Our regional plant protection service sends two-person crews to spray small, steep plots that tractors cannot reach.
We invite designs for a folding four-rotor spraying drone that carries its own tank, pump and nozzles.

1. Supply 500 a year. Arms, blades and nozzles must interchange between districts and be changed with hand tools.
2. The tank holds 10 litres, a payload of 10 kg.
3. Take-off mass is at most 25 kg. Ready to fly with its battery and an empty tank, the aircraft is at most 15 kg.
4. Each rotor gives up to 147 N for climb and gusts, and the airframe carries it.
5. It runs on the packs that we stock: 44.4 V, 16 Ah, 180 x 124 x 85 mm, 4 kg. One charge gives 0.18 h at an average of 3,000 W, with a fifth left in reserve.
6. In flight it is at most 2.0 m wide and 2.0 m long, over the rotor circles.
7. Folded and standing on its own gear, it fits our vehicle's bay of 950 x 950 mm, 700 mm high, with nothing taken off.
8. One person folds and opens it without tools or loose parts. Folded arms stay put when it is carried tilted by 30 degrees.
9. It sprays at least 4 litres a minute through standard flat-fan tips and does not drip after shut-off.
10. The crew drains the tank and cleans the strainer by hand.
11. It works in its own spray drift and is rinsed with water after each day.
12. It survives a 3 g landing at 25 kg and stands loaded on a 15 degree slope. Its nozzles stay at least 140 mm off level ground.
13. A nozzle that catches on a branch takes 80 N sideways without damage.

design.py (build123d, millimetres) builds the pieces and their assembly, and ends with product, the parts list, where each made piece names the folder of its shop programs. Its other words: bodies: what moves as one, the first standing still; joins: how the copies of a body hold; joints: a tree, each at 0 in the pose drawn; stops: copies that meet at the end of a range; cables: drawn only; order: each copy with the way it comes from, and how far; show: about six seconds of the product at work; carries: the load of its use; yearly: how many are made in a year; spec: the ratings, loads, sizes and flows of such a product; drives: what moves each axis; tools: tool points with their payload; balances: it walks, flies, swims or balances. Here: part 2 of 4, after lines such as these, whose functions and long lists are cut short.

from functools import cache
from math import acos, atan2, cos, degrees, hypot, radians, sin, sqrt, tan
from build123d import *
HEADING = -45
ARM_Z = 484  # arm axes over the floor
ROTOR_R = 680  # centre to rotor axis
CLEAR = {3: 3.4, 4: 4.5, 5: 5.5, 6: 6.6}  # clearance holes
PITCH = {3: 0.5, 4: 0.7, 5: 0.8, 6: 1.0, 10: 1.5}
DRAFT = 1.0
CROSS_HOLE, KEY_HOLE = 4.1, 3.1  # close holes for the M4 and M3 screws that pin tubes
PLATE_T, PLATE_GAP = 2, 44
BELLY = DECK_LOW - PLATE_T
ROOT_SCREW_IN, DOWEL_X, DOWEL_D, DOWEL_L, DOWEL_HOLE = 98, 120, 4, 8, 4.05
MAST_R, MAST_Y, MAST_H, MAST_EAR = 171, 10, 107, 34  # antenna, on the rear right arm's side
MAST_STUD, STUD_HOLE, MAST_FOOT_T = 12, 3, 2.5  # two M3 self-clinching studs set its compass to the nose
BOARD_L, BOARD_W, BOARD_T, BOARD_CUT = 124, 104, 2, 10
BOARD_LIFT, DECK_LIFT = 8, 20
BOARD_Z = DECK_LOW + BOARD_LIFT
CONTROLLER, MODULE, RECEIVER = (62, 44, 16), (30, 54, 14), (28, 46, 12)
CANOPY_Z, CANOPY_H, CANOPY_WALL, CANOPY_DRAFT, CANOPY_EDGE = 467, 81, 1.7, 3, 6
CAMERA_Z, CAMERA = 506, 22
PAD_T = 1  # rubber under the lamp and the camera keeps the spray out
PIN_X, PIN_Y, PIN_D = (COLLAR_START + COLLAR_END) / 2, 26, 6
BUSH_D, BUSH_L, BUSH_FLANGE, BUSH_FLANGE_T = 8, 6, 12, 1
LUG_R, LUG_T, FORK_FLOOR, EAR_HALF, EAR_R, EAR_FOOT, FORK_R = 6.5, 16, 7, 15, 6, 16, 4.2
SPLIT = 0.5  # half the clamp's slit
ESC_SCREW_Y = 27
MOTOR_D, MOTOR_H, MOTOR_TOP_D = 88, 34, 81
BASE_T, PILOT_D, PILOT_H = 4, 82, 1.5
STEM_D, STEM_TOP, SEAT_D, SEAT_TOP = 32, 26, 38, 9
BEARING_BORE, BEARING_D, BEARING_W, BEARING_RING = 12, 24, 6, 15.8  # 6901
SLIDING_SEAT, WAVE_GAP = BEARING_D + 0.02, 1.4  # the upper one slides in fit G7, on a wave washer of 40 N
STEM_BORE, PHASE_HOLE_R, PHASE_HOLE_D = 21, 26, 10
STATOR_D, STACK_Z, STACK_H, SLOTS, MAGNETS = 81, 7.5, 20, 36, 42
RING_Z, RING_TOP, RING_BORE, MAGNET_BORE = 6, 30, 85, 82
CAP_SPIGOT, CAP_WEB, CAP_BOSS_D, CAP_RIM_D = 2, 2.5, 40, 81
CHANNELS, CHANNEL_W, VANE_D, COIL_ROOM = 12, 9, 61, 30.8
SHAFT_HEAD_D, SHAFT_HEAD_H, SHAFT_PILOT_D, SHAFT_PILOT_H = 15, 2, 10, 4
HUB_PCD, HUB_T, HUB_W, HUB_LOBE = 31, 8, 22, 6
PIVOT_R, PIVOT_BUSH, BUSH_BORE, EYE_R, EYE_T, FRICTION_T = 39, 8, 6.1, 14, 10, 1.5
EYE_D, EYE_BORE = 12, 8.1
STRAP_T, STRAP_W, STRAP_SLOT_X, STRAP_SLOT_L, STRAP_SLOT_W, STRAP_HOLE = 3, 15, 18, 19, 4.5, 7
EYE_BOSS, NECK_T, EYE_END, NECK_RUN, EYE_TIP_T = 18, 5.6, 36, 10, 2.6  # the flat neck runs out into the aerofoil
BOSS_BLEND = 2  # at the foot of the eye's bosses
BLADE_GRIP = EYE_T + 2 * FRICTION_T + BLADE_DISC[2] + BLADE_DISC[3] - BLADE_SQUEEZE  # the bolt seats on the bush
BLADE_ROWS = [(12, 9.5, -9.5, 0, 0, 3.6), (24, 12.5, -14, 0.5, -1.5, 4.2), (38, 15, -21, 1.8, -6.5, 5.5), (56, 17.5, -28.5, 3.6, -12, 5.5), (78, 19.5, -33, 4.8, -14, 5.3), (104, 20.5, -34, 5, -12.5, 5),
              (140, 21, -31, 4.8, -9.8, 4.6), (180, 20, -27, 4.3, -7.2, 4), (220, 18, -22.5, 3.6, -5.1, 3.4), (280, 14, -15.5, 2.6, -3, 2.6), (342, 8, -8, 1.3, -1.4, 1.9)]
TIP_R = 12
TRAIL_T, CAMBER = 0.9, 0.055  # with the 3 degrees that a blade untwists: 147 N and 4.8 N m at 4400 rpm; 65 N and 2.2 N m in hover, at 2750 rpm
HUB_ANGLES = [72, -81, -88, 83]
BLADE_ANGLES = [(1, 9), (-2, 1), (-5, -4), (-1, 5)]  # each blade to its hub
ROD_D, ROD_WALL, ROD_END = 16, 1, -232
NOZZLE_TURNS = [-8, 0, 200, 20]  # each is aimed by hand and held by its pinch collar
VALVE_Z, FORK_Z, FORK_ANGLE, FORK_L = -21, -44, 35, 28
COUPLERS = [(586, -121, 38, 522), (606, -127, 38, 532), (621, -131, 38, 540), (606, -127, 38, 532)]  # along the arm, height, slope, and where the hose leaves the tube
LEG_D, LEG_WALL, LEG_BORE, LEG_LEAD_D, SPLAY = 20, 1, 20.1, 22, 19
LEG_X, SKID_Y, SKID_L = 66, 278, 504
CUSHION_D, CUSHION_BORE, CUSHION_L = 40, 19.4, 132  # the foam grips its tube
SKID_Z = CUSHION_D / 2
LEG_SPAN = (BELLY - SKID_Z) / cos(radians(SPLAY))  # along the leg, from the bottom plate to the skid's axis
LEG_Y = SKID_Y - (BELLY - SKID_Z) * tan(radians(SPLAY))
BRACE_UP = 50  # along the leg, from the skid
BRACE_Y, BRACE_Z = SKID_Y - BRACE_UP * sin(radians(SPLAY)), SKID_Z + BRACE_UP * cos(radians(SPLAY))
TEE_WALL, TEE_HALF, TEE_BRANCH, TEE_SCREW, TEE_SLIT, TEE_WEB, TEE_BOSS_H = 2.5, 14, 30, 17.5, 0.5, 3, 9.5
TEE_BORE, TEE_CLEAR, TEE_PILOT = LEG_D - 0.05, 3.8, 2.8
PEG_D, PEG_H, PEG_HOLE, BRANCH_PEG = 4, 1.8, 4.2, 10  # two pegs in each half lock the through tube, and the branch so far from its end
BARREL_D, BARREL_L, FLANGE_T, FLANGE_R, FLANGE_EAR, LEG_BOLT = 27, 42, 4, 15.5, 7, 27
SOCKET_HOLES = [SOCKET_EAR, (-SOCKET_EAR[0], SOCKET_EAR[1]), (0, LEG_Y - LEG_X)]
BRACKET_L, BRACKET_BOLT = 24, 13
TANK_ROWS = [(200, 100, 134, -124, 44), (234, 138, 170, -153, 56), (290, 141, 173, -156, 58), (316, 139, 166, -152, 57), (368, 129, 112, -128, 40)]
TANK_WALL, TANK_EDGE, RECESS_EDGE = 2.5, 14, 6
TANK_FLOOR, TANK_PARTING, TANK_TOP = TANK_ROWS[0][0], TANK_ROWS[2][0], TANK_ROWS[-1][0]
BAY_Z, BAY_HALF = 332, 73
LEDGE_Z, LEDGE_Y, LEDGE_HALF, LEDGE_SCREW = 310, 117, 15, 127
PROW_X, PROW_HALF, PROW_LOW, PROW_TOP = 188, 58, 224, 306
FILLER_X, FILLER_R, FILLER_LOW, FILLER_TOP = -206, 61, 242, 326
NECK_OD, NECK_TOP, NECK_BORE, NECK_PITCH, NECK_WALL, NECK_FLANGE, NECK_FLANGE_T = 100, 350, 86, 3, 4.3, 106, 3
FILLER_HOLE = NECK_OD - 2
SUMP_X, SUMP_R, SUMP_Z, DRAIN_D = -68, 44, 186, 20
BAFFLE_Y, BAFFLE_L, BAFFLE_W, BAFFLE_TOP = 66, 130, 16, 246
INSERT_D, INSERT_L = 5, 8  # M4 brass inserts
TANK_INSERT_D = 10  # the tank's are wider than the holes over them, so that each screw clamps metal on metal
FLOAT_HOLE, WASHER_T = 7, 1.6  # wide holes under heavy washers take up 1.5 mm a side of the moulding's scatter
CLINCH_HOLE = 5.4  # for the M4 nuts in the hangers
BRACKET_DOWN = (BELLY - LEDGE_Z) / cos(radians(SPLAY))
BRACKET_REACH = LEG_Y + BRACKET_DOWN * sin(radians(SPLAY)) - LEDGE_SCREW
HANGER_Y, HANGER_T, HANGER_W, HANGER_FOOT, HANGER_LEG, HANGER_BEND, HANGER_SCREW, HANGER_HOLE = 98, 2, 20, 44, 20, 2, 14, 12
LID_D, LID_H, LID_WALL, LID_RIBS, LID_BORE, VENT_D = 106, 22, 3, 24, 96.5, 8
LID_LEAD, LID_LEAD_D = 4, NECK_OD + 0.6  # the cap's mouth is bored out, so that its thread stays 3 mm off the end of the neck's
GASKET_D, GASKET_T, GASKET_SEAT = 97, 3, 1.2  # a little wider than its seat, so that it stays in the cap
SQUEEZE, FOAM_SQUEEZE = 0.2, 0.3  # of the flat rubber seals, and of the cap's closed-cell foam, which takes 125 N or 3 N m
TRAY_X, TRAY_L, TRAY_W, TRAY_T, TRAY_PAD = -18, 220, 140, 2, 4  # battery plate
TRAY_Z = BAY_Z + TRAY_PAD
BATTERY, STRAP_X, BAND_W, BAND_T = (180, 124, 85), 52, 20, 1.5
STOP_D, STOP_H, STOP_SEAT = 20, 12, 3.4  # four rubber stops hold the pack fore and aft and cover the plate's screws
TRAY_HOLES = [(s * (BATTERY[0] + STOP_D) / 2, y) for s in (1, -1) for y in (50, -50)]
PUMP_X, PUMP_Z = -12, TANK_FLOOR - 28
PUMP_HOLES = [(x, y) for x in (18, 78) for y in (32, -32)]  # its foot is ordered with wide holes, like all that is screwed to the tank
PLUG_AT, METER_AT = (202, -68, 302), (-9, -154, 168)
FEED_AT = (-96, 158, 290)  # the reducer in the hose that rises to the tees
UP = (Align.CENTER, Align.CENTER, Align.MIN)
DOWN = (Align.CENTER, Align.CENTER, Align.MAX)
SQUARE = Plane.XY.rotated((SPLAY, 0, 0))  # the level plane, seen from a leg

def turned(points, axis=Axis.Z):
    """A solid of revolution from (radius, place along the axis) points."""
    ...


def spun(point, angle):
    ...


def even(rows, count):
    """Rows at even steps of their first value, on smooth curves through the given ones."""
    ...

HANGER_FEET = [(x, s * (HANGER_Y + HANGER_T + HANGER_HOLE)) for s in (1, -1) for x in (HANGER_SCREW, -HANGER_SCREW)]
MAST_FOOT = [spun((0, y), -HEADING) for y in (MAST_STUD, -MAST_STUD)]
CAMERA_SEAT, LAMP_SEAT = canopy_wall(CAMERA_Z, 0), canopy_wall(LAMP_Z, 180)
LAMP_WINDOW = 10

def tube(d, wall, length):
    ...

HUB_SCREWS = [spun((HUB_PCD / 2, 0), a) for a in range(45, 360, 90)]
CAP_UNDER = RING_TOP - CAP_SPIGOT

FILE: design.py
CAP_OUTSIDE = [(MOTOR_TOP_D / 2, MOTOR_H), (MOTOR_D / 2, RING_TOP + 1), (MOTOR_D / 2, RING_TOP), (RING_BORE / 2 - 0.02, RING_TOP), (RING_BORE / 2 - 0.02, CAP_UNDER + 0.3), (RING_BORE / 2 - 0.32, CAP_UNDER),
               (SHAFT_HEAD_D / 2, CAP_UNDER), (SHAFT_HEAD_D / 2, STEM_TOP)]
CAP_INSIDE = [(SHAFT_HEAD_D / 2 + 0.1, MOTOR_H), (SHAFT_HEAD_D / 2 + 0.1, MOTOR_H - SHAFT_HEAD_H), (BEARING_BORE / 2, MOTOR_H - SHAFT_HEAD_H), (BEARING_BORE / 2, STEM_TOP)]


def air_channel():
    with BuildSketch() as outline, Locations(((CAP_BOSS_D + CAP_RIM_D - 1) / 4, 0)):
        SlotOverall((CAP_RIM_D - 1 - CAP_BOSS_D) / 2, CHANNEL_W)
    return outline.sketch


def make_rotor_cap():
    with BuildPart() as cap:
        add(turned(CAP_OUTSIDE + CAP_INSIDE[::-1]))
        with BuildSketch(Plane.XY.offset(CAP_UNDER)):  # room for the windings
            Circle(CAP_RIM_D / 2)
            Circle(VANE_D / 2, mode=Mode.SUBTRACT)
        extrude(amount=COIL_ROOM - CAP_UNDER, mode=Mode.SUBTRACT)
        with BuildSketch(Plane.XY.offset(CAP_UNDER)), PolarLocations(0, CHANNELS):
            add(air_channel())
        extrude(amount=MOTOR_H - CAP_WEB - CAP_UNDER, mode=Mode.SUBTRACT)
        with Locations(*HUB_SCREWS):
            Hole(1.5)  # M3
    return cap.part


SHAFT_END = 0.2 - PILOT_H  # short of the lower bearing's face, so that the washer clamps the rings
SHAFT_TAP = 12
JOURNAL_D, SHAFT_SEAT_D = BEARING_BORE - 0.01, BEARING_BORE + 0.03  # g6 in the bearings, whose rings its screw clamps; pressed into the cap
SHAFT_OUTSIDE = [(BEARING_BORE / 2 - 0.8, SHAFT_END), (JOURNAL_D / 2, SHAFT_END + 0.8), (JOURNAL_D / 2, STEM_TOP + 0.3), (SHAFT_SEAT_D / 2, STEM_TOP + 0.6), (SHAFT_SEAT_D / 2, MOTOR_H - SHAFT_HEAD_H),
                 (SHAFT_HEAD_D / 2, MOTOR_H - SHAFT_HEAD_H), (SHAFT_HEAD_D / 2, MOTOR_H), (SHAFT_PILOT_D / 2 - 0.03, MOTOR_H), (SHAFT_PILOT_D / 2 - 0.03, MOTOR_H + SHAFT_PILOT_H - 0.4),
                 (SHAFT_PILOT_D / 2 - 0.43, MOTOR_H + SHAFT_PILOT_H)]


def make_motor_shaft():
    with BuildPart() as shaft:
        add(turned([(0, SHAFT_END), *SHAFT_OUTSIDE, (0, MOTOR_H + SHAFT_PILOT_H)]))
        with Locations((0, 0, SHAFT_END)):
            Cylinder(2.5, SHAFT_TAP, align=UP, mode=Mode.SUBTRACT)  # M5
            Cylinder(2.1, SHAFT_TAP + 2, align=UP, mode=Mode.SUBTRACT)
    return shaft.part


SPACER_BORE, SPACER_L = BEARING_BORE + 0.1, STEM_TOP + PILOT_H - 2 * BEARING_W
SPACER_COLLAR, SPACER_COLLAR_L = STEM_BORE - 1, 3  # keeps it within 0.5 of the axis until the shaft comes
SPACER_END = [(SPACER_BORE / 2, SPACER_L - 0.5), (SPACER_BORE / 2 + 0.5, SPACER_L), (SHAFT_HEAD_D / 2, SPACER_L), (SHAFT_HEAD_D / 2, (SPACER_L + SPACER_COLLAR_L) / 2),
              (SPACER_COLLAR / 2, (SPACER_L + SPACER_COLLAR_L) / 2)]


def make_bearing_spacer():
    return turned(SPACER_END + [(r, SPACER_L - z) for r, z in SPACER_END[::-1]])


HUB_SLOT_X, HUB_SLOT_L, HUB_SLOT_W = 25, 13, 9


def make_prop_hub():
    with BuildPart() as hub:
        with BuildSketch() as outline:
            SlotCenterToCenter(2 * PIVOT_R, HUB_W)
            with Locations(*HUB_SCREWS):
                Circle(HUB_LOBE)
            fillet([v for v in outline.vertices() if abs(v.X) < 20 and abs(abs(v.Y) - HUB_W / 2) < 0.01], 3.5)
            with Locations((HUB_SLOT_X, 0), (-HUB_SLOT_X, 0)):
                SlotOverall(HUB_SLOT_L, HUB_SLOT_W, mode=Mode.SUBTRACT)
        extrude(amount=HUB_T)
        Hole(SHAFT_PILOT_D / 2)
        with Locations(*HUB_SCREWS):
            Hole(CLEAR[3] / 2)
        with Locations((PIVOT_R, 0), (-PIVOT_R, 0)):
            Hole(3)  # M6
    return hub.part


def make_prop_strap():
    with BuildPart() as strap:
        with BuildSketch() as outline:
            Rectangle(2 * PIVOT_R, STRAP_W)
            Circle(HUB_W / 2 - 1)
            with Locations((PIVOT_R, 0), (-PIVOT_R, 0)):
                Circle(HUB_W / 2)
            fillet([v for v in outline.vertices() if abs(abs(v.Y) - STRAP_W / 2) < 0.01], 6)
            with Locations((STRAP_SLOT_X, 0), (-STRAP_SLOT_X, 0)):
                SlotOverall(STRAP_SLOT_L, STRAP_SLOT_W, mode=Mode.SUBTRACT)
        extrude(amount=STRAP_T)
        Hole(STRAP_HOLE / 2)
        with Locations((PIVOT_R, 0), (-PIVOT_R, 0)):
            Hole(3.1)
    return strap.part


def make_blade_bush():
    return tube(PIVOT_BUSH, (PIVOT_BUSH - BUSH_BORE) / 2, BLADE_GRIP)


def make_blade_eye():
    with BuildPart() as eye:
        Cylinder(EYE_D / 2, EYE_T)  # knurled
        Hole(EYE_BORE / 2)
    return eye.part


BLADE_SECTIONS = even(BLADE_ROWS, 23)


def mean_line(row, f):
    """The point of a blade section's mean line at f of the chord from the leading edge."""
    s, lead, trail, z_lead, z_trail, _ = row
    bow = CAMBER * (lead - trail) * min(1, (s - BLADE_ROWS[0][0]) / 40)
    return Vector(s, lead + (trail - lead) * f, z_lead + (z_trail - z_lead) * f + 4 * bow * f * (1 - f))


def aerofoil(row):
    def skin(f, side):
        half = 5 * (0.2969 * sqrt(f) - 0.126 * f - 0.3516 * f ** 2 + 0.2843 * f ** 3 - 0.1036 * f ** 4) * (row[5] - 0.5 * TRAIL_T) + TRAIL_T / 2 * sqrt(f)
        return mean_line(row, f) + Vector(0, 0, side * half)
    steps = [(k / 6) ** 2 for k in range(1, 7)]
    upper, lower = ([mean_line(row, 0)] + [skin(f, side) for f in steps] for side in (1, -1))
    even = list(range(len(upper)))
    return Face(Wire([Edge.make_spline(upper, parameters=even), Edge.make_line(upper[-1], lower[-1]), Edge.make_spline(lower[::-1], parameters=even)]))


def eye_plate():
    """Half of it is drawn, with draft from the parting, and mirrored."""
    with BuildPart() as plate:
        with BuildSketch() as outline:
            with BuildLine():
                Polyline((0, -EYE_R), (EYE_END, 4 - EYE_R), (EYE_END, EYE_R - 2), (0, EYE_R))
                ThreePointArc((0, EYE_R), (-EYE_R, 0), (0, -EYE_R))
            make_face()
            fillet(outline.vertices().group_by(Axis.X)[-1], 6)
        extrude(amount=NECK_T / 2, dir=(0, 0, 1), taper=DRAFT)
        with BuildSketch(Plane.XZ):  # it thins toward the aerofoil
            Polygon((EYE_END - NECK_RUN, NECK_T / 2), (EYE_END + 1, EYE_TIP_T / 2), (EYE_END + 1, EYE_T), (EYE_END - NECK_RUN, EYE_T), align=None)
        extrude(amount=2 * EYE_R, both=True, mode=Mode.SUBTRACT)
        with Locations((0, 0, NECK_T / 2)):
            Cone(EYE_BOSS / 2 + 0.2, EYE_BOSS / 2, (EYE_T - NECK_T) / 2, align=UP)
        fillet(plate.faces().filter_by(Plane.XY).sort_by(Axis.Z)[-2].inner_wires().edges(), BOSS_BLEND)
        mirror(about=Plane.XY)
    return plate.part


def make_blade_ccw():
    with BuildPart() as blade:
        loft([aerofoil(row) for row in BLADE_SECTIONS])
        with BuildSketch(Plane.XY.offset(-10)):  # rounds the tip's leading corner
            tip, lead = BLADE_ROWS[-1][:2]
            with Locations((tip + 0.5 - TIP_R, lead + 2 - TIP_R)):
                Rectangle(2 * TIP_R, 2 * TIP_R, align=(Align.MIN, Align.MIN))
                Circle(TIP_R, mode=Mode.SUBTRACT)
        extrude(amount=20, mode=Mode.SUBTRACT)
        add(eye_plate())
        Hole(EYE_D / 2)
    return blade.part


def make_blade_cw():
    with BuildPart() as blade:
        add(make_blade_ccw())
        mirror(about=Plane.XZ, mode=Mode.REPLACE)
    return blade.part


# ---------------------------------------------------------------- landing gear; a leg's Z runs up the leg and its Y inboard

def gusset(*levels):
    """A drafted web on the inboard side, through (height, reach, thickness) levels."""
    with BuildPart() as web:
        for z, reach, t in levels:
            with BuildSketch(Plane.XY.offset(z)), Locations((0, LEG_D / 2 + 1)):
                Rectangle(t, reach - LEG_D / 2 - 1, align=(Align.CENTER, Align.MIN))
        loft()
    return web.part


def leg_flange(holes, way):
    """A level flange round a leg, drafted along the leg, with an ear at each hole."""
    def outline(inset):
        with BuildSketch(mode=Mode.PRIVATE) as flange:
            Circle(FLANGE_R - inset)
            for x, y in holes:
                SlotCenterPoint((x / 2, y / 2), (x, y), 2 * (FLANGE_EAR - inset))
        return SQUARE * flange.sketch
    with BuildPart() as part:
        loft([outline(0), Pos(0, 0, way * FLANGE_T / cos(radians(SPLAY))) * outline(0.2)])
    return part.part


def make_leg_socket(cast=False):
    with BuildPart() as socket:
        with Locations((0, 0, -BARREL_L)):
            Cone(BARREL_D / 2 - 0.6, BARREL_D / 2 + 0.1, BARREL_L + 10, align=UP)
        add(gusset((6 - BARREL_L, 14, 3), (19, 55, 4.8)))
        split(bisect_by=SQUARE.offset(-1), keep=Keep.BOTTOM)
        add(leg_flange(SOCKET_HOLES, -1))
        if not cast:
            Hole(LEG_BORE / 2)
            with Locations((0, 0, -BARREL_L)):  # lead-in
                Cone(LEG_LEAD_D / 2, LEG_BORE / 2, (LEG_LEAD_D - LEG_BORE) / 2, align=UP, mode=Mode.SUBTRACT)
            with BuildSketch(SQUARE), Locations(*SOCKET_HOLES):
                Circle(CLEAR[4] / 2)
            extrude(amount=-FLANGE_T, mode=Mode.SUBTRACT)
            with BuildSketch(Plane.YZ), Locations((0, -LEG_BOLT)):
                Circle(CROSS_HOLE / 2)
            extrude(amount=BARREL_D, both=True, mode=Mode.SUBTRACT)
    return socket.part


def make_tank_bracket(cast=False):
    with BuildPart() as bracket:
        with Locations((0, 0, -8)):
            Cone(BARREL_D / 2 + 0.1, BARREL_D / 2 - 0.5, BRACKET_L + 8, align=UP)
        add(gusset((BRACKET_L - 1, 28, 3), (2, 54, 3.8)))
        split(bisect_by=SQUARE.offset(1), keep=Keep.TOP)
        add(leg_flange([(0, BRACKET_REACH)], 1))
        if not cast:
            Hole(LEG_BORE / 2)
            with BuildSketch(SQUARE), Locations((0, BRACKET_REACH)):
                Circle(FLOAT_HOLE / 2)
            extrude(amount=FLANGE_T, mode=Mode.SUBTRACT)
            with BuildSketch(Plane.YZ), Locations((0, BRACKET_BOLT)):
                Circle(CROSS_HOLE / 2)
            extrude(amount=BARREL_D, both=True, mode=Mode.SUBTRACT)
    return bracket.part


LEG_L = LEG_SPAN - LEG_D / 2
LEG_HOLES, LEG_PEGS = (-LEG_BOLT, BRACKET_BOLT - BRACKET_DOWN), (BRACE_UP - LEG_SPAN, BRANCH_PEG - LEG_L)


def make_leg():
    with BuildPart() as leg:
        with Locations((0, 0, -LEG_L)):
            add(tube(LEG_D, LEG_WALL, LEG_L + 10))
        split(bisect_by=SQUARE, keep=Keep.BOTTOM)  # mitred to bear on the bottom plate
        with BuildSketch(Plane.YZ), Locations(*[(0, z) for z in LEG_HOLES]):
            Circle(CROSS_HOLE / 2)
        extrude(amount=LEG_D, both=True, mode=Mode.SUBTRACT)
        with Locations(*[(0, 0, z) for z in LEG_PEGS]):
            Cylinder(PEG_HOLE / 2, 2 * LEG_D, rotation=(90, 0, 0), mode=Mode.SUBTRACT)
    return leg.part


SIDE_BRACE_L, CROSS_BRACE_L = 2 * LEG_X - LEG_D, 2 * BRACE_Y - LEG_D
# each peg hole's place along its tube, and its turn about it
SKID_PEGS = [(SKID_L / 2 - LEG_X, 0), (SKID_L / 2 + LEG_X, 0)]
BRACE_PEGS = [(BRANCH_PEG, 90 - SPLAY), (SIDE_BRACE_L / 2, 0), (SIDE_BRACE_L - BRANCH_PEG, 90 - SPLAY)]
CROSS_PEGS = [(BRANCH_PEG, 90), (CROSS_BRACE_L - BRANCH_PEG, 90)]


def pegged_tube(length, pegs):
    with BuildPart() as part:
        add(tube(LEG_D, LEG_WALL, length))
        with Locations(*[Location((0, 0, z), turn) for z, turn in pegs]):
            Cylinder(PEG_HOLE / 2, 2 * LEG_D, rotation=(0, 90, 0), mode=Mode.SUBTRACT)
    return part.part


def make_skid():
    return pegged_tube(SKID_L, SKID_PEGS)


def make_side_brace():
    return pegged_tube(SIDE_BRACE_L, BRACE_PEGS)


def make_cross_brace():
    return pegged_tube(CROSS_BRACE_L, CROSS_PEGS)


def make_cushion():
    return tube(CUSHION_D, (CUSHION_D - CUSHION_BORE) / 2, CUSHION_L)


def tee_tubes(radius, extra=0):
    """The through tube along X and the branch along Y."""
    with BuildPart() as tubes:
        Cylinder(radius, 2 * (TEE_HALF + extra), rotation=(0, 90, 0))
        with Locations(Location((0, LEG_D / 2 - 4 if extra else 0, 0), (-90, 0, 0))):
            Cylinder(radius - (0 if extra else 0.1), TEE_BRANCH + extra, align=UP)
    return tubes.part


def make_tee_half():
    """Two alike make a tee: each one's screw forms its thread in the other's boss."""
    outer = LEG_D / 2 + TEE_WALL
    with BuildPart() as half:
        add(tee_tubes(outer))
        with BuildSketch(Plane.XY.offset(TEE_SLIT)) as web:
            Polygon((-TEE_HALF + 1, 2), (TEE_HALF - 1, 2), (TEE_SCREW + 7, TEE_SCREW + 1), (outer - 1, TEE_BRANCH - 1), (1 - outer, TEE_BRANCH - 1), (-TEE_SCREW - 7, TEE_SCREW + 1), align=None)
            fillet([v for v in web.vertices() if abs(v.X) > TEE_SCREW], 5)
        extrude(amount=TEE_WEB)
        with Locations((-TEE_SCREW, TEE_SCREW, TEE_SLIT)):
            Cone(3.8, 3.6, TEE_BOSS_H, align=UP)
        with BuildSketch(Plane.XY.offset(TEE_SLIT)):  # the slit, and draft on the branch's mouth
            with Locations((0, TEE_BRANCH - 30)):
                Rectangle(60, 60)
        extrude(amount=outer, taper=DRAFT, mode=Mode.INTERSECT)
        add(tee_tubes(TEE_BORE / 2, 8), mode=Mode.SUBTRACT)
        with Locations(*[(0, y, TEE_BORE / 2 - PEG_H) for y in (0, LEG_D / 2 + BRANCH_PEG)]):
            Cone(PEG_D / 2 - 0.1, PEG_D / 2, PEG_H + 0.2, align=UP)
        with Locations((TEE_SCREW, TEE_SCREW)):
            Hole(TEE_CLEAR / 2)
        with Locations((-TEE_SCREW, TEE_SCREW)):
            Hole(TEE_PILOT / 2)
    return half.part


# ---------------------------------------------------------------- tank, in the airframe's coordinates

def tank_core():
    """The tank's faceted body less its edge radius."""
    points = []
    for k, (z, half, front, back, cut) in enumerate(TANK_ROWS):
        z += TANK_EDGE * (1, 0.4, 0, -0.4, -1)[k]
        shrink = TANK_EDGE * (0.4, 0.95, 1, 0.95, 0.6)[k]
        half, front, back, cut = half - shrink, front - shrink, back + shrink, cut - 0.6 * shrink
        points += [(x, s * y, z) for s in (1, -1) for x, y in ((front, half - cut), (front - cut, half), (back + cut - 12, half), (back, half - cut + 12))]
    return ConvexPolyhedron(points, mode=Mode.PRIVATE)


def bulge(sketch, low, top, under, over):
    """A swelling that is widest at the mould's parting, with its lower and upper edges rounded."""
    with BuildPart() as part:
        extrude(Pos(0, 0, TANK_PARTING) * sketch, amount=top - TANK_PARTING, taper=4)
        extrude(Pos(0, 0, TANK_PARTING) * sketch, amount=low - TANK_PARTING, taper=4)
        fillet(part.faces().sort_by(Axis.Z)[0].edges(), under)
        fillet(part.faces().sort_by(Axis.Z)[-1].edges(), over)
    return part.part


TRAY_SCREWS = [(TRAY_X + x, y) for x, y in TRAY_HOLES]
TOP_INSERTS = [(x, y, LEDGE_Z) for y in (LEDGE_SCREW, -LEDGE_SCREW) for x in (LEG_X, -LEG_X)] + [(*p, TANK_TOP) for p in HANGER_FEET] + [(*p, BAY_Z) for p in TRAY_SCREWS]
PUMP_SCREWS = [(PUMP_X + x, y) for x, y in PUMP_HOLES]
PUMP_INSERTS = [(*p, TANK_FLOOR) for p in PUMP_SCREWS]


def hollow(sketch, depth, radius):
    """A drafted recess with a rounded floor."""
    with BuildPart() as part:
        extrude(sketch, amount=depth, taper=-4)
        for solid in part.solids():
            fillet(solid.faces().sort_by(Axis.Z)[0 if depth > 0 else -1].edges(), radius)
    return part.part


@cache
def tank_form(w):
    """The closed tank as it leaves the mould; set in by its wall w, the room for the liquid."""
    core = tank_core().solid()
    with BuildSketch() as filler, Locations((FILLER_X + 55, 0)):
        SlotCenterToCenter(110, 2 * (FILLER_R - w))
    with BuildSketch() as prow, Locations((PROW_X - 30, 0)):
        RectangleRounded(60 - 2 * w, 2 * (PROW_HALF - w), 20 - w)
    with BuildSketch(Plane.YZ) as bay:  # for the battery
        half = BAY_HALF + 0.85 * w
        Polygon((-half, BAY_Z - w), (half, BAY_Z - w), (half + 8, BAY_Z + 50 - w), (-half - 8, BAY_Z + 50 - w), align=None)
        fillet(bay.vertices().group_by(Axis.Y)[0], 3 + w)
    with BuildSketch(Plane.XY.offset(LEDGE_Z - w)) as ledges, GridLocations(2 * LEG_X, 2 * (LEDGE_Y + 25), 2, 2):  # for the brackets
        RectangleRounded(2 * (LEDGE_HALF + w), 50 + 2 * w, 8 + w)
    with BuildSketch(Plane.XY.offset(BAFFLE_TOP + w)) as troughs, GridLocations(0, 2 * BAFFLE_Y, 1, 2):  # they stand inside as baffles
        SlotOverall(BAFFLE_L + 2 * w, BAFFLE_W + 2 * w)
    with BuildPart() as pocket:  # for an insert
        Cylinder(TANK_INSERT_D / 2 + w, 2 * (INSERT_L + 1 + w))
        if w:
            fillet(pocket.edges().filter_by(GeomType.CIRCLE), w)
            r = TANK_INSERT_D / 2 + w  # the melt blends its boss into the wall
            add(turned([(0, -w - 1.5), (r - 0.5, -w - 1.5), (r + 1.5, 0.5 - w), (r + 1.5, w - 0.5), (r - 0.5, w + 1.5), (0, w + 1.5)]))
    with BuildPart() as tank:
        add(core.offset_3d(None, TANK_EDGE - w))
        add(bulge(filler.sketch, FILLER_LOW + w, FILLER_TOP - w, 42 - w, 6 - w))
        add(bulge(prow.sketch, PROW_LOW + w, PROW_TOP - w, 12 - w, 12 - w))
        with Locations((SUMP_X, 0, 0)):
            add(turned([(0, TANK_FLOOR + 4), (SUMP_R + 4 - w * 1.7, TANK_FLOOR + 4), (SUMP_R - 18 - w * 0.4, SUMP_Z + w), (0, SUMP_Z + w)]))
        for recess in (extrude(bay.sketch, amount=PROW_X, both=True, mode=Mode.PRIVATE), hollow(ledges.sketch, 70, 2 + w), hollow(troughs.sketch, -60, 5 + w)):
            add(recess, mode=Mode.SUBTRACT)
            fillet(tank.edges(Select.NEW), RECESS_EDGE - w)
        with Locations(*TOP_INSERTS, *PUMP_INSERTS):
            add(pocket.part, mode=Mode.SUBTRACT)
    return tank.part


def make_tank():
    with BuildPart() as tank:
        add(tank_form(0))
        add(tank_form(TANK_WALL), mode=Mode.SUBTRACT)
        with Locations((FILLER_X, 0, FILLER_TOP)):
            Cylinder(FILLER_HOLE / 2, 8, mode=Mode.SUBTRACT)
        with Locations((SUMP_X, 0, SUMP_Z)):
            Cylinder(DRAIN_D / 2, 8, mode=Mode.SUBTRACT)
    return tank.part


NECK_H = NECK_TOP - FILLER_TOP


def make_filler_neck():
    # spin-welded to the tank, with a spigot in the hole and a flat rim for the gasket
    r, inside = NECK_OD / 2, NECK_OD / 2 - NECK_WALL
    return turned([(inside + 0.3, -TANK_WALL), (FILLER_HOLE / 2 - 0.3, -TANK_WALL), (FILLER_HOLE / 2 - 0.1, 0), (NECK_FLANGE / 2, 0), (NECK_FLANGE / 2 - 0.1, NECK_FLANGE_T), (r, NECK_FLANGE_T), (r, NECK_H - 0.8), (r - 0.8, NECK_H),
                   (NECK_BORE / 2, NECK_H), (NECK_BORE / 2 + 0.1, NECK_H - 3), (inside - 1.1, NECK_H - 3), (inside - 0.1, NECK_H - 4)])


def make_tank_cap(machined=True):
    """Its Z = 0 is the seat of the gasket."""
    with BuildPart() as cap:
        with Locations((0, 0, LID_WALL - LID_H)):
            Cone(LID_D / 2, LID_D / 2 - 0.4, LID_H, align=UP)
        fillet(cap.edges().group_by(Axis.Z)[-1], 2.5)
        with BuildSketch(Plane.XY.offset(LID_WALL - LID_H)), PolarLocations(LID_D / 2 - 0.8, LID_RIBS):
            Circle(2.2)
        extrude(amount=LID_H - 4, taper=DRAFT)
        if machined:
            Hole(VENT_D / 2)
            with Locations((0, 0, -GASKET_SEAT)):
                Cylinder(NECK_OD / 2, LID_H, align=DOWN, mode=Mode.SUBTRACT)  # thread 100 x 3
            with Locations((0, 0, LID_WALL - LID_H)):
                Cylinder(LID_LEAD_D / 2, LID_LEAD, align=UP, mode=Mode.SUBTRACT)
        Cone(LID_BORE / 2 + 0.25, LID_BORE / 2, LID_H - LID_WALL, align=DOWN, mode=Mode.SUBTRACT)
    return cap.part


def make_cap_gasket():
    return tube(GASKET_D, (GASKET_D - NECK_BORE) / 2, GASKET_T)


HANGER_H = BELLY - TANK_TOP
HANGER_NECK, HANGER_TAPER = 9, 12  # the flanges keep their full width so far up the web, and then narrow to the waist


def make_tank_hanger():
    """A Z of sheet: the foot points to +Y, the top flange to -Y; the web's inboard face is Y = 0."""
    with BuildPart() as hanger:
        with BuildSketch(Plane.YZ) as section:
            Polygon((0, 0), (HANGER_T + HANGER_LEG, 0), (HANGER_T + HANGER_LEG, HANGER_T), (HANGER_T, HANGER_T), (HANGER_T, HANGER_H), (-HANGER_LEG, HANGER_H),
                    (-HANGER_LEG, HANGER_H - HANGER_T), (0, HANGER_H - HANGER_T), align=None)
            corner = lambda y, z: [v for v in section.vertices() if hypot(v.X - y, v.Y - z) < 0.01]
            fillet(corner(0, 0) + corner(HANGER_T, HANGER_H), HANGER_BEND + HANGER_T)
            fillet(corner(HANGER_T, HANGER_T) + corner(0, HANGER_H - HANGER_T), HANGER_BEND)
        extrude(amount=HANGER_FOOT / 2, both=True)
        with BuildSketch(Plane.XZ):  # waist
            for s in (1, -1):
                Polygon(*[(s * HANGER_FOOT / 2, HANGER_NECK), (s * HANGER_FOOT / 2, HANGER_H - HANGER_NECK), (s * HANGER_W / 2, HANGER_H - HANGER_NECK - HANGER_TAPER), (s * HANGER_W / 2, HANGER_NECK + HANGER_TAPER)][::s], align=None)
        extrude(amount=5, both=True, mode=Mode.SUBTRACT)
        for y, d in ((HANGER_T + HANGER_HOLE, FLOAT_HOLE), (-HANGER_HOLE, CLINCH_HOLE)):
            with Locations((HANGER_SCREW, y), (-HANGER_SCREW, y)):
                Hole(d / 2)
    return hanger.part


BAND_Y = BATTERY[1] / 2 + BAND_T / 2

def make_battery_plate():
    with BuildPart() as plate:
        with BuildSketch():
            RectangleRounded(TRAY_L, TRAY_W, 12)
            with GridLocations(2 * STRAP_X, 2 * BAND_Y, 2, 2):
                SlotOverall(BAND_W + 7, 5, mode=Mode.SUBTRACT)
            for s in (1, -1):  # herringbone vents
                with Locations(*[(x, s * 29) for x in range(-66, 67, 22)]):
                    SlotOverall(52, 8, rotation=s * 60, mode=Mode.SUBTRACT)
        extrude(amount=TRAY_T)
        with Locations(*TRAY_HOLES):
            Hole(FLOAT_HOLE / 2)
    return plate.part


# ---------------------------------------------------------------- bought parts

HEX_KEY = {3: 2.5, 4: 3, 5: 4, 6: 5}


def screw(head, d, length, key):
    """head: the outline from the rim of the bearing face to the crown."""
    with BuildPart() as part:
        add(turned([(0, -length), (d * 0.39, -length), (d / 2, d * 0.11 - length), (d / 2, 0), *head, (0, head[-1][1])]))
        with BuildSketch(Plane.XY.offset(head[-1][1])):
            RegularPolygon(key / 2, 6, major_radius=False)
        extrude(amount=-0.55 * head[-1][1], mode=Mode.SUBTRACT)
    return part.part


def cap_screw(d, length):
    r = {3: 2.75, 4: 3.5, 6: 5}[d]
    return screw([(r, 0), (r, 0.9 * d), (0.9 * r, d)], d, length, HEX_KEY[d])


def button_screw(d, length):
    return screw([(0.95 * d, 0), (0.95 * d, 0.08 * d), (0.86 * d, 0.22 * d), (0.45 * d, 0.55 * d)], d, length, HEX_KEY[d] - 0.5 - (d > 4) * 0.5)


def make_thumb_screw():
    with BuildPart() as part:
        add(turned([(0, -10), (1.6, -10), (2, -9.6), (2, 0), (4, 0), (4, 6), (7.6, 6), (8, 6.4), (8, 9.1), (7.6, 9.5), (0, 9.5)]))
        with Locations((0, 0, 6)), PolarLocations(8, 46):  # knurl
            Box(0.6, 0.6, 3.5, rotation=(0, 0, 45), align=UP, mode=Mode.SUBTRACT)
    return part.part


def make_stud():
    return turned([(0, 0), (1.5, 0), (1.5, 9.64), (1.15, 10), (0, 10)])


def make_clinch_nut():
    return turned([(2, -0.9), (CLINCH_HOLE / 2, -0.9), (CLINCH_HOLE / 2, 0), (3.95, 0), (3.95, 2), (2, 2)])


def make_dowel():
    with BuildPart() as dowel:
        Cylinder(DOWEL_D / 2, DOWEL_L, align=UP)
        chamfer(dowel.edges().filter_by(GeomType.CIRCLE), 0.4)
    return dowel.part


def disc_spring(outside, bore, thickness, cone):
    """Unloaded, standing on its outer edge; it is drawn into what it presses."""
    return turned([(outside / 2, 0), (outside / 2, thickness), (bore / 2, thickness + cone), (bore / 2, cone)])


WAVE_OD, WAVE_ID, WAVE_T, WAVE_SQUEEZE = 23.6, 20.4, 0.3, 0.2


def make_wave_washer():
    """Three waves; it is drawn a little into the ring that it presses."""
    rise = (WAVE_GAP + WAVE_SQUEEZE - WAVE_T) / 2
    rims = [Edge.make_spline([(*spun((d / 2, 0), a), rise + rise * cos(radians(3 * a))) for a in range(0, 360, 10)], periodic=True) for d in (WAVE_ID, WAVE_OD)]
    with BuildPart() as washer:
        extrude(Face.make_surface_from_curves(*rims), amount=WAVE_T, dir=(0, 0, 1))
    return washer.part


def make_hinge_bush():
    return turned([(PIN_D / 2, BUSH_FLANGE_T), (BUSH_FLANGE / 2, BUSH_FLANGE_T), (BUSH_FLANGE / 2, 0), (BUSH_D / 2, 0), (BUSH_D / 2, 0.4 - BUSH_L), (BUSH_D / 2 - 0.2, -BUSH_L), (PIN_D / 2, -BUSH_L)])


STOP_WASHER = 10.6


def make_battery_stop():
    with BuildPart() as stop:
        Cone(STOP_D / 2, STOP_D / 2 - 1.5, STOP_H, align=UP)
        fillet(stop.edges().group_by(Axis.Z)[-1], 1.3)
        Hole(2.15)
        with Locations((0, 0, STOP_SEAT)):
            Cylinder(4.5, STOP_H, align=UP, mode=Mode.SUBTRACT)
            Cylinder(STOP_WASHER / 2, 1, align=DOWN, mode=Mode.SUBTRACT)
    return stop.part


def tapping_screw(d, length, head, high):
    return turned([(0, -length), (0.1 * d, -length), (d / 2, 0.8 * d - length), (d / 2, 0), (head / 2, 0), (head / 2, 0.6 * high), (head / 3, high), (0, high)])


HINGE_PIN_THREAD = 9.5


def make_hinge_pin():
    grip = 2 * EAR_HALF
    with BuildPart() as pin:
        add(turned([(0, -grip - HINGE_PIN_THREAD), (2.5, -grip - HINGE_PIN_THREAD), (2.5, 0.1 - grip), (PIN_D / 2 - 0.02, 0.1 - grip), (PIN_D / 2 - 0.02, 0), (5, 0), (5, 4.1), (4.6, 4.5), (0, 4.5)]))
        with BuildSketch(Plane.XY.offset(4.5)):
            RegularPolygon(1.5, 6, major_radius=False)
        extrude(amount=-2, mode=Mode.SUBTRACT)
    return pin.part


def hexagon(across, height, bore):
    with BuildPart() as part:
        with BuildSketch():
            RegularPolygon(across / 2, 6, major_radius=False)
            Circle(bore / 2, mode=Mode.SUBTRACT)
        extrude(amount=height)
    return part.part


def lock_nut(d):
    across, body, high = {3: (5.5, 2.4, 4), 4: (7, 3.2, 5), 5: (8, 4.7, 6.2)}[d]
    with BuildPart() as nut:
        add(hexagon(across, body, d))
        add(turned([(d / 2, body), (0.47 * across, body), (0.4 * across, high), (d / 2, high)]))
    return nut.part


def ring(outside, bore, height):
    return tube(outside, (outside - bore) / 2, height)


def make_insert(d=INSERT_D):
    return turned([(2, 0), (2, -INSERT_L), (d / 2, -INSERT_L), (d / 2, 0)])


STANDOFF_AF, STANDOFF_STUD = 5.5, 6


def standoff_body(length):
    with BuildPart() as body:
        Cylinder(0.59 * STANDOFF_AF, length, align=UP)
        chamfer(body.edges().filter_by(GeomType.CIRCLE), 0.08 * STANDOFF_AF)
        with BuildSketch():
            RegularPolygon(STANDOFF_AF / 2, 6, major_radius=False, rotation=30)
        extrude(amount=length, mode=Mode.INTERSECT)
    return body.part


def make_board_standoff():
    with BuildPart() as standoff:
        add(standoff_body(BOARD_LIFT))
        Hole(1.5)  # M3
    return standoff.part


def make_deck_standoff():
    with BuildPart() as standoff:
        add(standoff_body(DECK_LIFT))
        with Locations((0, 0, DECK_LIFT)):
            Cylinder(1.5, STANDOFF_STUD, align=DOWN, mode=Mode.SUBTRACT)  # M3
        Cylinder(1.5 - 0.65 * PITCH[3], 1.5 * PITCH[3], align=DOWN)
        with Locations((0, 0, -1.5 * PITCH[3])):
            Cylinder(1.5, STANDOFF_STUD - 1.5 * PITCH[3], align=DOWN)
        chamfer(standoff.edges().group_by(Axis.Z)[0], 0.6 * PITCH[3])
    return standoff.part


def grommet(hole, bore):
    """A flange above the plate, and a tapered lip that is pushed through it."""
    r = hole / 2
    return turned([(bore / 2, 2), (r + 1.5, 2), (r + 2.5, 0), (r, 0), (r, -PLATE_T), (r + 0.7, -PLATE_T), (r - 0.5, -PLATE_T - 3), (bore / 2, -PLATE_T - 3)])


def make_phase_grommet():
    r = PHASE_HOLE_D / 2
    return turned([(r - 1, -PILOT_H - 1), (r + 1.5, -PILOT_H - 1), (r + 1.5, -PILOT_H), (r, -PILOT_H), (r, BASE_T), (r + 0.5, BASE_T), (r - 0.4, BASE_T + 0.9), (r - 1, BASE_T + 0.9)])


def make_tube_plug():
    """Its four ribs are drawn as they lie, bent back by the tube's wall."""
    rib, sleeve = LEG_D / 2 - LEG_WALL + 0.04, LEG_D / 2 - LEG_WALL - 1.2
    ribs = [p for z in (-1.5, -3.9, -6.3, -8.7) for p in ((sleeve, z), (rib, z), (rib, z - 0.9), (sleeve, z - 0.9))]
    return turned([(0, 3), (LEG_D / 2 - 1, 3), (LEG_D / 2, 2), (LEG_D / 2, 0), (sleeve, 0), *ribs, (sleeve, -11), (sleeve - 1.2, -11), (sleeve - 1.2, 0), (0, 0)])


def make_lead_tie():
    with BuildPart() as tie:
        add(ring(8, 6, 2.5))
        with Locations((0, 5.3)):
            Box(4.8, 3.6, 4.6, align=UP)
    return tie.part


def cable_tie(d, beside):
    """Drawn tight round a tube and the hose or lead that lies along it, toward -Y."""
    def loop(grow):
        r, small, far = d / 2 + grow, beside / 2 + grow, (d + beside) / 2
        s = (r - small) / far
        c = sqrt(1 - s * s)
        with BuildSketch(mode=Mode.PRIVATE) as hull:
            with BuildLine():
                ThreePointArc((r * c, -r * s), (0, r), (-r * c, -r * s))
                Line((-r * c, -r * s), (-small * c, -far - small * s))
                ThreePointArc((-small * c, -far - small * s), (0, -far - small), (small * c, -far - small * s))
                Line((small * c, -far - small * s), (r * c, -r * s))
            make_face()
        return hull.sketch
    with BuildPart() as tie:
        extrude(loop(1) - loop(0), amount=1.3, both=True)
        with Locations((d / 2 + 2.3, 0)):
            Box(3.6, 4.8, 4.6)
    return tie.part


def block(size, radius=3):
    with BuildPart() as part:
        with BuildSketch():
            RectangleRounded(size[0], size[1], radius)
        extrude(amount=size[2])
        chamfer(part.edges().group_by(Axis.Z)[-1], min(1, size[2] / 4))
    return part.part


def make_flight_controller():
    with BuildPart() as unit:
        add(block(CONTROLLER, 5))
        with Locations(*[(x, y, 8) for x in (-20, -7, 7, 20) for y in (CONTROLLER[1] / 2, -CONTROLLER[1] / 2)], (CONTROLLER[0] / 2, 0, 8), (-CONTROLLER[0] / 2, 0, 8)):
            Box(8, 8, 4.5, mode=Mode.SUBTRACT)  # keyed sockets
    return unit.part


def xt_outline(size, inset=0):
    """An XT body, keyed by two cut corners at its minus pole."""
    with BuildSketch() as outline:
        Rectangle(size[0] - 2 * inset, size[1] - 2 * inset)
        chamfer(outline.vertices().group_by(Axis.X)[-1], size[1] / 3.5 - 0.6 * inset)
    return outline.sketch


def power_socket(size, pitch, pin):
    with BuildPart() as socket:
        extrude(xt_outline(size), amount=size[2])
        extrude(Pos(0, 0, size[2]) * xt_outline(size, XT_SHROUD), amount=-XT_NOSE, mode=Mode.SUBTRACT)
        with GridLocations(pitch, 0, 2, 1):
            Cylinder(pin / 2, 3, align=DOWN)
    return socket.part


def power_plug(size, pitch, cup, count=2):
    with BuildPart() as plug:
        extrude(xt_outline(size), amount=size[2])
        extrude(xt_outline(size, XT_SHROUD - 0.02), amount=-XT_NOSE)
        with Locations((0, 0, size[2])), GridLocations(pitch, 0, count, 1):
            Cylinder(cup / 2, 3, align=UP)
    return plug.part


XT60, XT30, MAIN_PLUG, PHASE_PLUG = (15.6, 8.2, 9), (10.2, 5.2, 7), (31, 14, 19), (21, 8, 10)
XT_SHROUD, XT_NOSE = 0.8, 5.5
MAIN_PITCH, PHASE_PITCH = 16, 6


def make_stator():
    with BuildPart() as stator:
        with BuildSketch(Plane.XY.offset(STACK_Z)):
            Circle(STATOR_D / 2)
            Circle(STATOR_D / 2 - 1, mode=Mode.SUBTRACT)
            with PolarLocations(STATOR_D / 2, SLOTS, 180 / SLOTS):
                Rectangle(4, 1.6, mode=Mode.SUBTRACT)
            with PolarLocations(35, SLOTS):
                Rectangle(10, 2.6)
            Circle(31)
            Circle(28, mode=Mode.SUBTRACT)
        extrude(amount=STACK_H)
        with BuildSketch(Plane.XY.offset(SEAT_TOP)):  # carrier with five spokes
            Circle(SEAT_D / 2)
            with PolarLocations(23, 5):
                Rectangle(12, 4)
            Circle(STEM_D / 2 + 0.03, mode=Mode.SUBTRACT)
        extrude(amount=STEM_TOP - SEAT_TOP - 1)
    return stator.part


def make_winding():
    with BuildPart() as winding:
        with BuildSketch(Plane.XY.offset(STACK_Z - 2.5)), PolarLocations(35.2, SLOTS):
            Rectangle(8.2, 5.2)
        extrude(amount=STACK_H + 5)
        with BuildSketch(Plane.XY.offset(STACK_Z)), PolarLocations(35.2, SLOTS):
            Rectangle(10, 2.6)
        extrude(amount=STACK_H, mode=Mode.SUBTRACT)
        with Locations((0, 0, STACK_Z - 2.5)):  # the links from coil to coil
            add(ring(65, 59, 2))
    return winding.part


def make_magnet_ring():
    with BuildPart() as rotor:
        with BuildSketch(Plane.XY.offset(STACK_Z)):
            Circle(RING_BORE / 2)
            Circle(MAGNET_BORE / 2, mode=Mode.SUBTRACT)
            with PolarLocations(MAGNET_BORE / 2, MAGNETS):
                Rectangle(5, 1, mode=Mode.SUBTRACT)
        extrude(amount=STACK_H)
        with Locations((0, 0, RING_Z)):
            add(ring(MOTOR_D, RING_BORE, RING_TOP - RING_Z))
    return rotor.part


ESC, ESC_PLATE, ESC_LEAD_Y, ESC_LEAD_Z = (44, 32, 7), 2, 6, 4.5  # its supply and signal leads are potted in, so no metal lies bare
PHASE_PORT = Location((-3, -3, ESC[2] + 0.5 + PHASE_PLUG[1] / 2), (-90, 0, 0))  # the mouth of its socket for the motor


def make_speed_controller():
    with BuildPart() as esc:
        with BuildSketch():
            RectangleRounded(ESC[0] + 2, ESC[1] + 2, 4)
            SlotCenterToCenter(2 * ESC_SCREW_Y, 9, rotation=90)
        extrude(amount=ESC_PLATE)
        add(block(ESC))  # the potted board
        with Locations(*[(16, y, ESC[2] - 1) for y in (-10.5, 0, 10.5)]):  # capacitors
            Cylinder(5, 12, align=UP)
        with Locations(PHASE_PORT * Pos(0, 0.5)):
            Box(PHASE_PLUG[0] + 1, PHASE_PLUG[1] + 2, 11, align=DOWN)
        extrude(PHASE_PORT * xt_outline(PHASE_PLUG, XT_SHROUD), amount=-XT_NOSE, mode=Mode.SUBTRACT)
        with Locations((0, ESC_SCREW_Y), (0, -ESC_SCREW_Y)):
            Hole(CLEAR[3] / 2)
    return esc.part


SPRAY_HEADS = [Location((0, 0, FORK_Z), (s * FORK_ANGLE, 0, 0)) * Pos(0, 0, -FORK_L) for s in (1, -1)]
VALVE_SEAT = Location((14, 0, VALVE_Z), (0, 90, 0))
INLET_H, INLET_DEEP = 12, 11  # a push-in port for 6 mm hose, inside the rod
PINCH_X, PINCH_Z, PINCH_W = -14.5, 6.5, 7


def make_nozzle_body():
    with BuildPart() as body:
        add(turned([(0, FORK_Z), (8.5, FORK_Z), (8.5, -6), (11, -4), (11, 12), (ROD_D / 2, 12), (ROD_D / 2, 0), (0, 0)]))
        with Locations(Location((0, 0, FORK_Z), (0, 90, 0))):
            Cylinder(12, 22)
        with Locations(VALVE_SEAT):
            Cylinder(10, 16, align=DOWN)
        with Locations(*SPRAY_HEADS):
            Cylinder(7.5, FORK_L, align=UP)
        with Locations((PINCH_X + 0.5, 0, PINCH_Z)):  # the collar's ears and slit
            Box(9, PINCH_W, 9)
            Box(14, 1, 12, mode=Mode.SUBTRACT)
        with Locations((PINCH_X, 0, PINCH_Z)):
            Cylinder(CLEAR[3] / 2, PINCH_W, rotation=(90, 0, 0), mode=Mode.SUBTRACT)
        Cylinder(5.5, INLET_H, align=UP)
        with Locations((0, 0, INLET_H)):
            Cylinder(3.05, INLET_DEEP, align=DOWN, mode=Mode.SUBTRACT)
            Cylinder(2.5, INLET_H - FORK_Z + 3, align=DOWN, mode=Mode.SUBTRACT)  # the water way
        with Locations(*SPRAY_HEADS):
            Cylinder(2, FORK_L, align=UP, mode=Mode.SUBTRACT)
    return body.part


def make_drip_valve():
    with BuildPart() as valve:
        add(turned([(0, 0), (14, 0), (14, 16), (12, 19), (7, 19), (6.5, 33), (0, 33)]))
        with PolarLocations(14, 6):
            Box(3, 3, 15, align=UP)
    return valve.part


def make_nozzle_cap():
    with BuildPart() as cap:
        add(turned([(7.5, 3), (13, 3), (13, -9), (10, -14), (5, -14), (5, 0), (7.5, 0)]))
        with PolarLocations(14, 2):
            Box(6, 2.5, 15, align=(Align.CENTER, Align.CENTER, Align.MAX))
        with PolarLocations(13, 4, 45):
            Box(2, 2, 9, align=DOWN)
    return cap.part


def make_fan_tip():
    with BuildPart() as tip:
        add(turned([(2, 0), (5, 0), (5, -15), (3.5, -17), (0.5, -17), (0.5, -14), (2, -12)]))
        with Locations((0, 0, -17)):
            Box(12, 1, 3, mode=Mode.SUBTRACT)
    return tip.part


COUPLER_L, COLLAR_L = 24, 9


def make_hose_reducer():
    return turned([(2, 0), (7, 0), (7, 9), (5, 11), (5, 13), (6, 15), (6, COUPLER_L - 2), (4.5, COUPLER_L), (3.1, COUPLER_L), (3.1, 14), (2, 14)])


FEED_HALF, FEED_DEEP = 21, 17


def make_feed_reducer():
    big, small = FEED_DEEP - FEED_HALF, FEED_HALF - FEED_DEEP
    return turned([(6.1, -FEED_HALF), (10, -FEED_HALF), (10, -2), (7, 2), (7, FEED_HALF), (4.1, FEED_HALF), (4.1, small), (3, small), (3, big), (6.1, big)])


def make_hose_collar():
    return turned([(4.1, 0), (4.1, -COLLAR_L), (6.5, -COLLAR_L), (7, -6), (7, 0)])


HOSE_TEE_ARM, HOSE_TEE_R = 21, 7


def make_hose_tee():
    """Its run lies along X and its branch along Y; Z = 0 lies against the plate."""
    with BuildPart() as tee:
        for radius, mode in ((HOSE_TEE_R, Mode.ADD), (4.1, Mode.SUBTRACT)):
            with Locations((0, 0, -HOSE_TEE_R)):
                Cylinder(radius, 2 * HOSE_TEE_ARM, rotation=(0, 90, 0), mode=mode)
            with Locations(Location((0, 0, -HOSE_TEE_R), (-90, 0, 0))):
                Cylinder(radius - 0.05, HOSE_TEE_ARM, align=UP, mode=mode)
        with Locations((9.5, 9.5)):
            Box(11, 11, 4, align=DOWN)
        with Locations((11, 11)):
            Hole(1.6)
    return tee.part


BARB_D, BARB_L, CLIP_W = 10.5, 12, 6  # for 12 x 8 mm hose
PUMP_PORTS = [Location((36, 25, 0), (-90, 0, 0)), Location((36, -25, 0), (90, 0, 0))]  # inlet and outlet
PUMP_FOOT_T, PUMP_L, PUMP_HEAD, PUMP_CAN = 2.5, 123, 48, 23
PUMP_DROP = TANK_FLOOR - PUMP_Z


def make_pump():
    """Its shaft is the X axis."""
    with BuildPart() as pump:
        with Locations((PUMP_HEAD / 2, 0, 1)):
            Box(PUMP_HEAD, 50, 50)
        fillet(pump.edges().filter_by(Axis.X), 6)
        add(turned([(0, PUMP_HEAD), (PUMP_CAN, PUMP_HEAD), (PUMP_CAN, PUMP_L - 3), (PUMP_CAN - 3, PUMP_L), (0, PUMP_L)], Axis.X))
        with BuildSketch(Plane.XY.offset(PUMP_DROP)), Locations((PUMP_HEAD, 0)):
            RectangleRounded(74, 76, 6)
        extrude(amount=-PUMP_FOOT_T)
        with Locations((PUMP_HEAD - 2, 0, PUMP_DROP)):
            Box(68, 20, 8, align=DOWN)
        with Locations(*PUMP_PORTS):
            Cylinder(BARB_D / 2, BARB_L, align=UP)
            Cylinder(3.25, BARB_L, align=UP, mode=Mode.SUBTRACT)
        add(turned([(0, 16), (12, 16), (12, 34), (4.03, 34), (4.03, 58), (19, 58), (19, 100), (4.03, 100), (4.03, 110), (0, 110)], Axis.X), mode=Mode.SUBTRACT)
        with Locations(*PUMP_HOLES):
            Hole(FLOAT_HOLE / 2)
    return pump.part


def make_pump_rotor():
    with BuildPart() as rotor:
        add(turned([(0, 18), (4, 18), (4, 58.1), (18.5, 58.1), (18.5, 99.9), (4, 99.9), (4, 109), (0, 109)], Axis.X))
        with Locations((25, 0, 2)):  # the eccentric that works the diaphragm
            Cylinder(9, 8, rotation=(0, 90, 0))
    return rotor.part


# The suction filter under the sump. Its bowl screws off by hand, which drains the tank and frees the strainer; the hose stays on
OUTLET_DROP, OUTLET_REACH = SUMP_Z - PUMP_Z, 37  # its barb lies beside the pump's inlet, and points the same way
BOWL_THREAD, BOWL_PITCH, BOWL_TOP, BOWL_SEAT, BOWL_FLOOR, STRAINER_TOP = 36, 2, -24, -34, -68, -22
BOWL_CORD, BOWL_GAP = 2, 1.5


def make_tank_outlet():
    """Liquid runs down the middle, out through the strainer, and up round it to the barb."""
    r = BOWL_THREAD / 2
    with BuildPart() as outlet:
        add(turned([(0, BOWL_SEAT), (r, BOWL_SEAT), (r, BOWL_TOP), (r + 2, BOWL_TOP), (r + 2, -3), (r + 4, -3), (r + 4, 0), (DRAIN_D / 2 - 0.1, 0), (DRAIN_D / 2 - 0.3, TANK_WALL), (0, TANK_WALL)]))
        with Locations(Location((0, r - 1, -OUTLET_DROP), (-90, 0, 0))):
            Cylinder(BARB_D / 2, OUTLET_REACH - r + 1, align=UP)
        add(turned([(0, TANK_WALL), (7, TANK_WALL), (7, STRAINER_TOP - 6), (9, STRAINER_TOP - 6), (9, STRAINER_TOP), (10.5, STRAINER_TOP), (10.5, -6), (15, -6), (15, BOWL_SEAT), (0, BOWL_SEAT)]), mode=Mode.SUBTRACT)
        with Locations(Location((0, 13, -OUTLET_DROP), (-90, 0, 0))):
            Cylinder(3.5, OUTLET_REACH, align=UP, mode=Mode.SUBTRACT)
    return outlet.part


def make_strainer():
    length = STRAINER_TOP - BOWL_FLOOR
    with BuildPart() as strainer:
        add(ring(21, 18, length))
        with Locations((0, 0, 3)), PolarLocations(10, 8):  # the screens, 1600 mm2 in all
            Box(5, 5.5, length - 10, align=UP, mode=Mode.SUBTRACT)
    return strainer.part


def make_filter_bowl():
    r, step = BOWL_THREAD / 2, BOWL_SEAT - BOWL_GAP
    with BuildPart() as bowl:
        add(turned([(0, BOWL_FLOOR), (15, BOWL_FLOOR), (15, step), (r, step), (r, BOWL_TOP - 1), (r + 2.5, BOWL_TOP - 1), (r + 2.5, step - 2), (17, step - 4), (17, BOWL_FLOOR), (15, BOWL_FLOOR - 2), (0, BOWL_FLOOR - 2)]))
        with Locations((0, 0, step - 2)), PolarLocations(r + 2.5, 8):  # grips
            Box(3, 3, BOWL_TOP - step + 1, align=UP)
    return bowl.part


def make_vent():
    return turned([(2.8, -4), (VENT_D / 2 - 0.5, -4), (VENT_D / 2 + 0.3, -0.1), (VENT_D / 2, -0.1), (VENT_D / 2, LID_WALL), (9, LID_WALL), (9, LID_WALL + 5), (7, LID_WALL + 8), (1.5, LID_WALL + 8), (1.5, LID_WALL + 6), (2.8, LID_WALL + 6)])


METER_HALF = 24


def make_flow_meter():
    with BuildPart() as meter:
        with Locations((0, 3, -10)):
            add(block((24, 26, 22), 8))
        Cylinder(BARB_D / 2, 2 * METER_HALF, rotation=(0, 90, 0))
        Cylinder(3.5, 2 * METER_HALF, rotation=(0, 90, 0), mode=Mode.SUBTRACT)
    return meter.part


def make_battery_strap():
    def loop(grow):
        with BuildSketch(Plane.YZ, mode=Mode.PRIVATE) as outline, Locations((0, (BATTERY[2] - TRAY_T) / 2)):
            RectangleRounded(BATTERY[1] + 2 * grow, BATTERY[2] + TRAY_T + 2 * grow, 0.5 + grow)
        return outline.sketch
    with BuildPart() as strap:
        extrude(loop(BAND_T) - loop(0), amount=BAND_W / 2, both=True)
    return strap.part


def make_camera():
    with BuildPart() as camera:
        add(block((CAMERA, CAMERA, 13), 4))
        Cylinder(1.5, 6, align=UP, mode=Mode.SUBTRACT)
    return camera.part


def make_camera_front():
    with BuildPart() as front:
        add(block((CAMERA - 4, CAMERA - 4, 2), 3))
        Cylinder(4, 4, align=UP)
    return front.part


def make_lamp():
    return turned([(0, -8), (6, -8), (6, -3), (LAMP_WINDOW / 2 - 0.05, -3), (LAMP_WINDOW / 2 - 0.05, 0), (3, 1.5), (0, 2)])


PUCK_D, PUCK_H = 60, 16
PUCK_BOSS_AT, PUCK_BOSS_D, PUCK_BOSS_H = 23, 13, 5


def make_antenna_mast():
    with BuildPart() as mast:
        add(turned([(0, 0), (7, 0), (7, 14), (5.5, 16), (5.5, 24), (4, 25), (4, MAST_H - 12), (6, MAST_H - 10), (6, MAST_H - 2), (16, MAST_H - 2), (16, MAST_H), (0, MAST_H)]))
        with BuildSketch():
            SlotCenterPoint((0, 0), MAST_FOOT[0], 9)
        extrude(amount=MAST_FOOT_T)
        with Locations(*MAST_FOOT):
            Cylinder(CLEAR[3] / 2, MAST_FOOT_T, align=UP, mode=Mode.SUBTRACT)
    return mast.part


def make_antenna():
    with BuildPart() as puck:
        Cylinder(PUCK_D / 2, PUCK_H, align=UP)
        fillet(puck.edges().group_by(Axis.Z)[-1], 9)
        fillet(puck.edges().group_by(Axis.Z)[0], 3)
        with Locations((*spun((PUCK_BOSS_AT, 0), 20), -PUCK_BOSS_H)):  # the boss over its connector
            Cylinder(PUCK_BOSS_D / 2, PUCK_BOSS_H + 4, align=UP)
        fillet(puck.edges().group_by(Axis.Z)[0], 2)
    return puck.part


# ---------------------------------------------------------------- where everything stands

FLIP = Rot(180, 0, 0)
AIRFRAME = Rot(0, 0, HEADING)
SIDES = [AIRFRAME, AIRFRAME * Rot(0, 0, 180)]  # right, left
ARMS = [Pos(0, 0, ARM_Z) * Rot(0, 0, 90 * k) for k in range(4)]
ARM_NAMES = ["front left", "rear left", "rear right", "front right"]
PODS = [arm * Pos(ROTOR_R, 0, 0) for arm in ARMS]
MOTORS = [pod * Pos(0, 0, -SPLIT) for pod in PODS]
ROTORS = [motor * Rot(0, 0, a) for motor, a in zip(MOTORS, HUB_ANGLES)]
PIVOTS = [rotor * Rot(0, 0, a) * Pos(PIVOT_R, 0, MOTOR_H + HUB_T) for rotor in ROTORS for a in (0, 180)]
BLADES = [pivot * Pos(0, 0, FRICTION_T + EYE_T / 2) * Rot(0, 0, a) for pivot, a in zip(PIVOTS, sum(BLADE_ANGLES, ()))]
NOZZLES = [pod * Pos(0, 0, ROD_END) * Rot(0, 0, a) for pod, a in zip(PODS, NOZZLE_TURNS)]
REDUCERS = [arm * Pos(x, 0, z) * Rot(0, 90 + slope, 0) for arm, (x, z, slope, _) in zip(ARMS, COUPLERS)]
LEGS = [side * Pos(x, -LEG_Y, BELLY) * Rot(-SPLAY, 0, 0) for side in SIDES for x in (LEG_X, -LEG_X)]
BRACKETS = [leg * Pos(0, 0, -BRACKET_DOWN) for leg in LEGS]
SKIDS = [side * Pos(0, -SKID_Y, SKID_Z) * Rot(90 - SPLAY, 0, 0) * Rot(0, 90, 0) for side in SIDES]
SKID_ENDS = [skid * turn * Pos(0, 0, SKID_L / 2) for skid in SKIDS for turn in (Location(), FLIP)]
TEES = ([leg * Pos(0, 0, -LEG_SPAN) * Rot(90, 0, 0) for leg in LEGS]
        + [leg * Pos(0, 0, BRACE_UP - LEG_SPAN) * Rot(90, 0, 0) * Rot(0, 0, 90 if k % 2 == 0 else -90) for k, leg in enumerate(LEGS)]
        + [side * Pos(0, -BRACE_Y, BRACE_Z) for side in SIDES])
CANOPY = AIRFRAME * Pos(0, 0, CANOPY_Z)
PAD_GAP = PAD_T * (1 - SQUEEZE)
LAMP_PLACE, CAMERA_PLACE = (CANOPY * seat * Pos(0, 0, PAD_GAP) for seat in (LAMP_SEAT, CAMERA_SEAT))
BOARD_TOP = BOARD_Z + BOARD_T
CAP_PLACE = AIRFRAME * Pos(FILLER_X, 0, NECK_TOP + GASKET_T * (1 - FOAM_SQUEEZE))
PUMP_PLACE = AIRFRAME * Pos(PUMP_X, 0, PUMP_Z)
BATTERY_PLACE = AIRFRAME * Pos(TRAY_X, 0, TRAY_Z + TRAY_T)
PLUG_PLACE = AIRFRAME * Pos(PLUG_AT) * Rot(0, 0, 90) * Rot(-8, 0, 0) * Pos(0, 0, (XT_NOSE - MAIN_PLUG[2]) / 2)
METER_PLACE = AIRFRAME * Pos(METER_AT) * Rot(0, 0, -110)
FEED_PLACE = AIRFRAME * Pos(FEED_AT)
FILTER_PLACE = AIRFRAME * Pos(SUMP_X, 0, SUMP_Z)
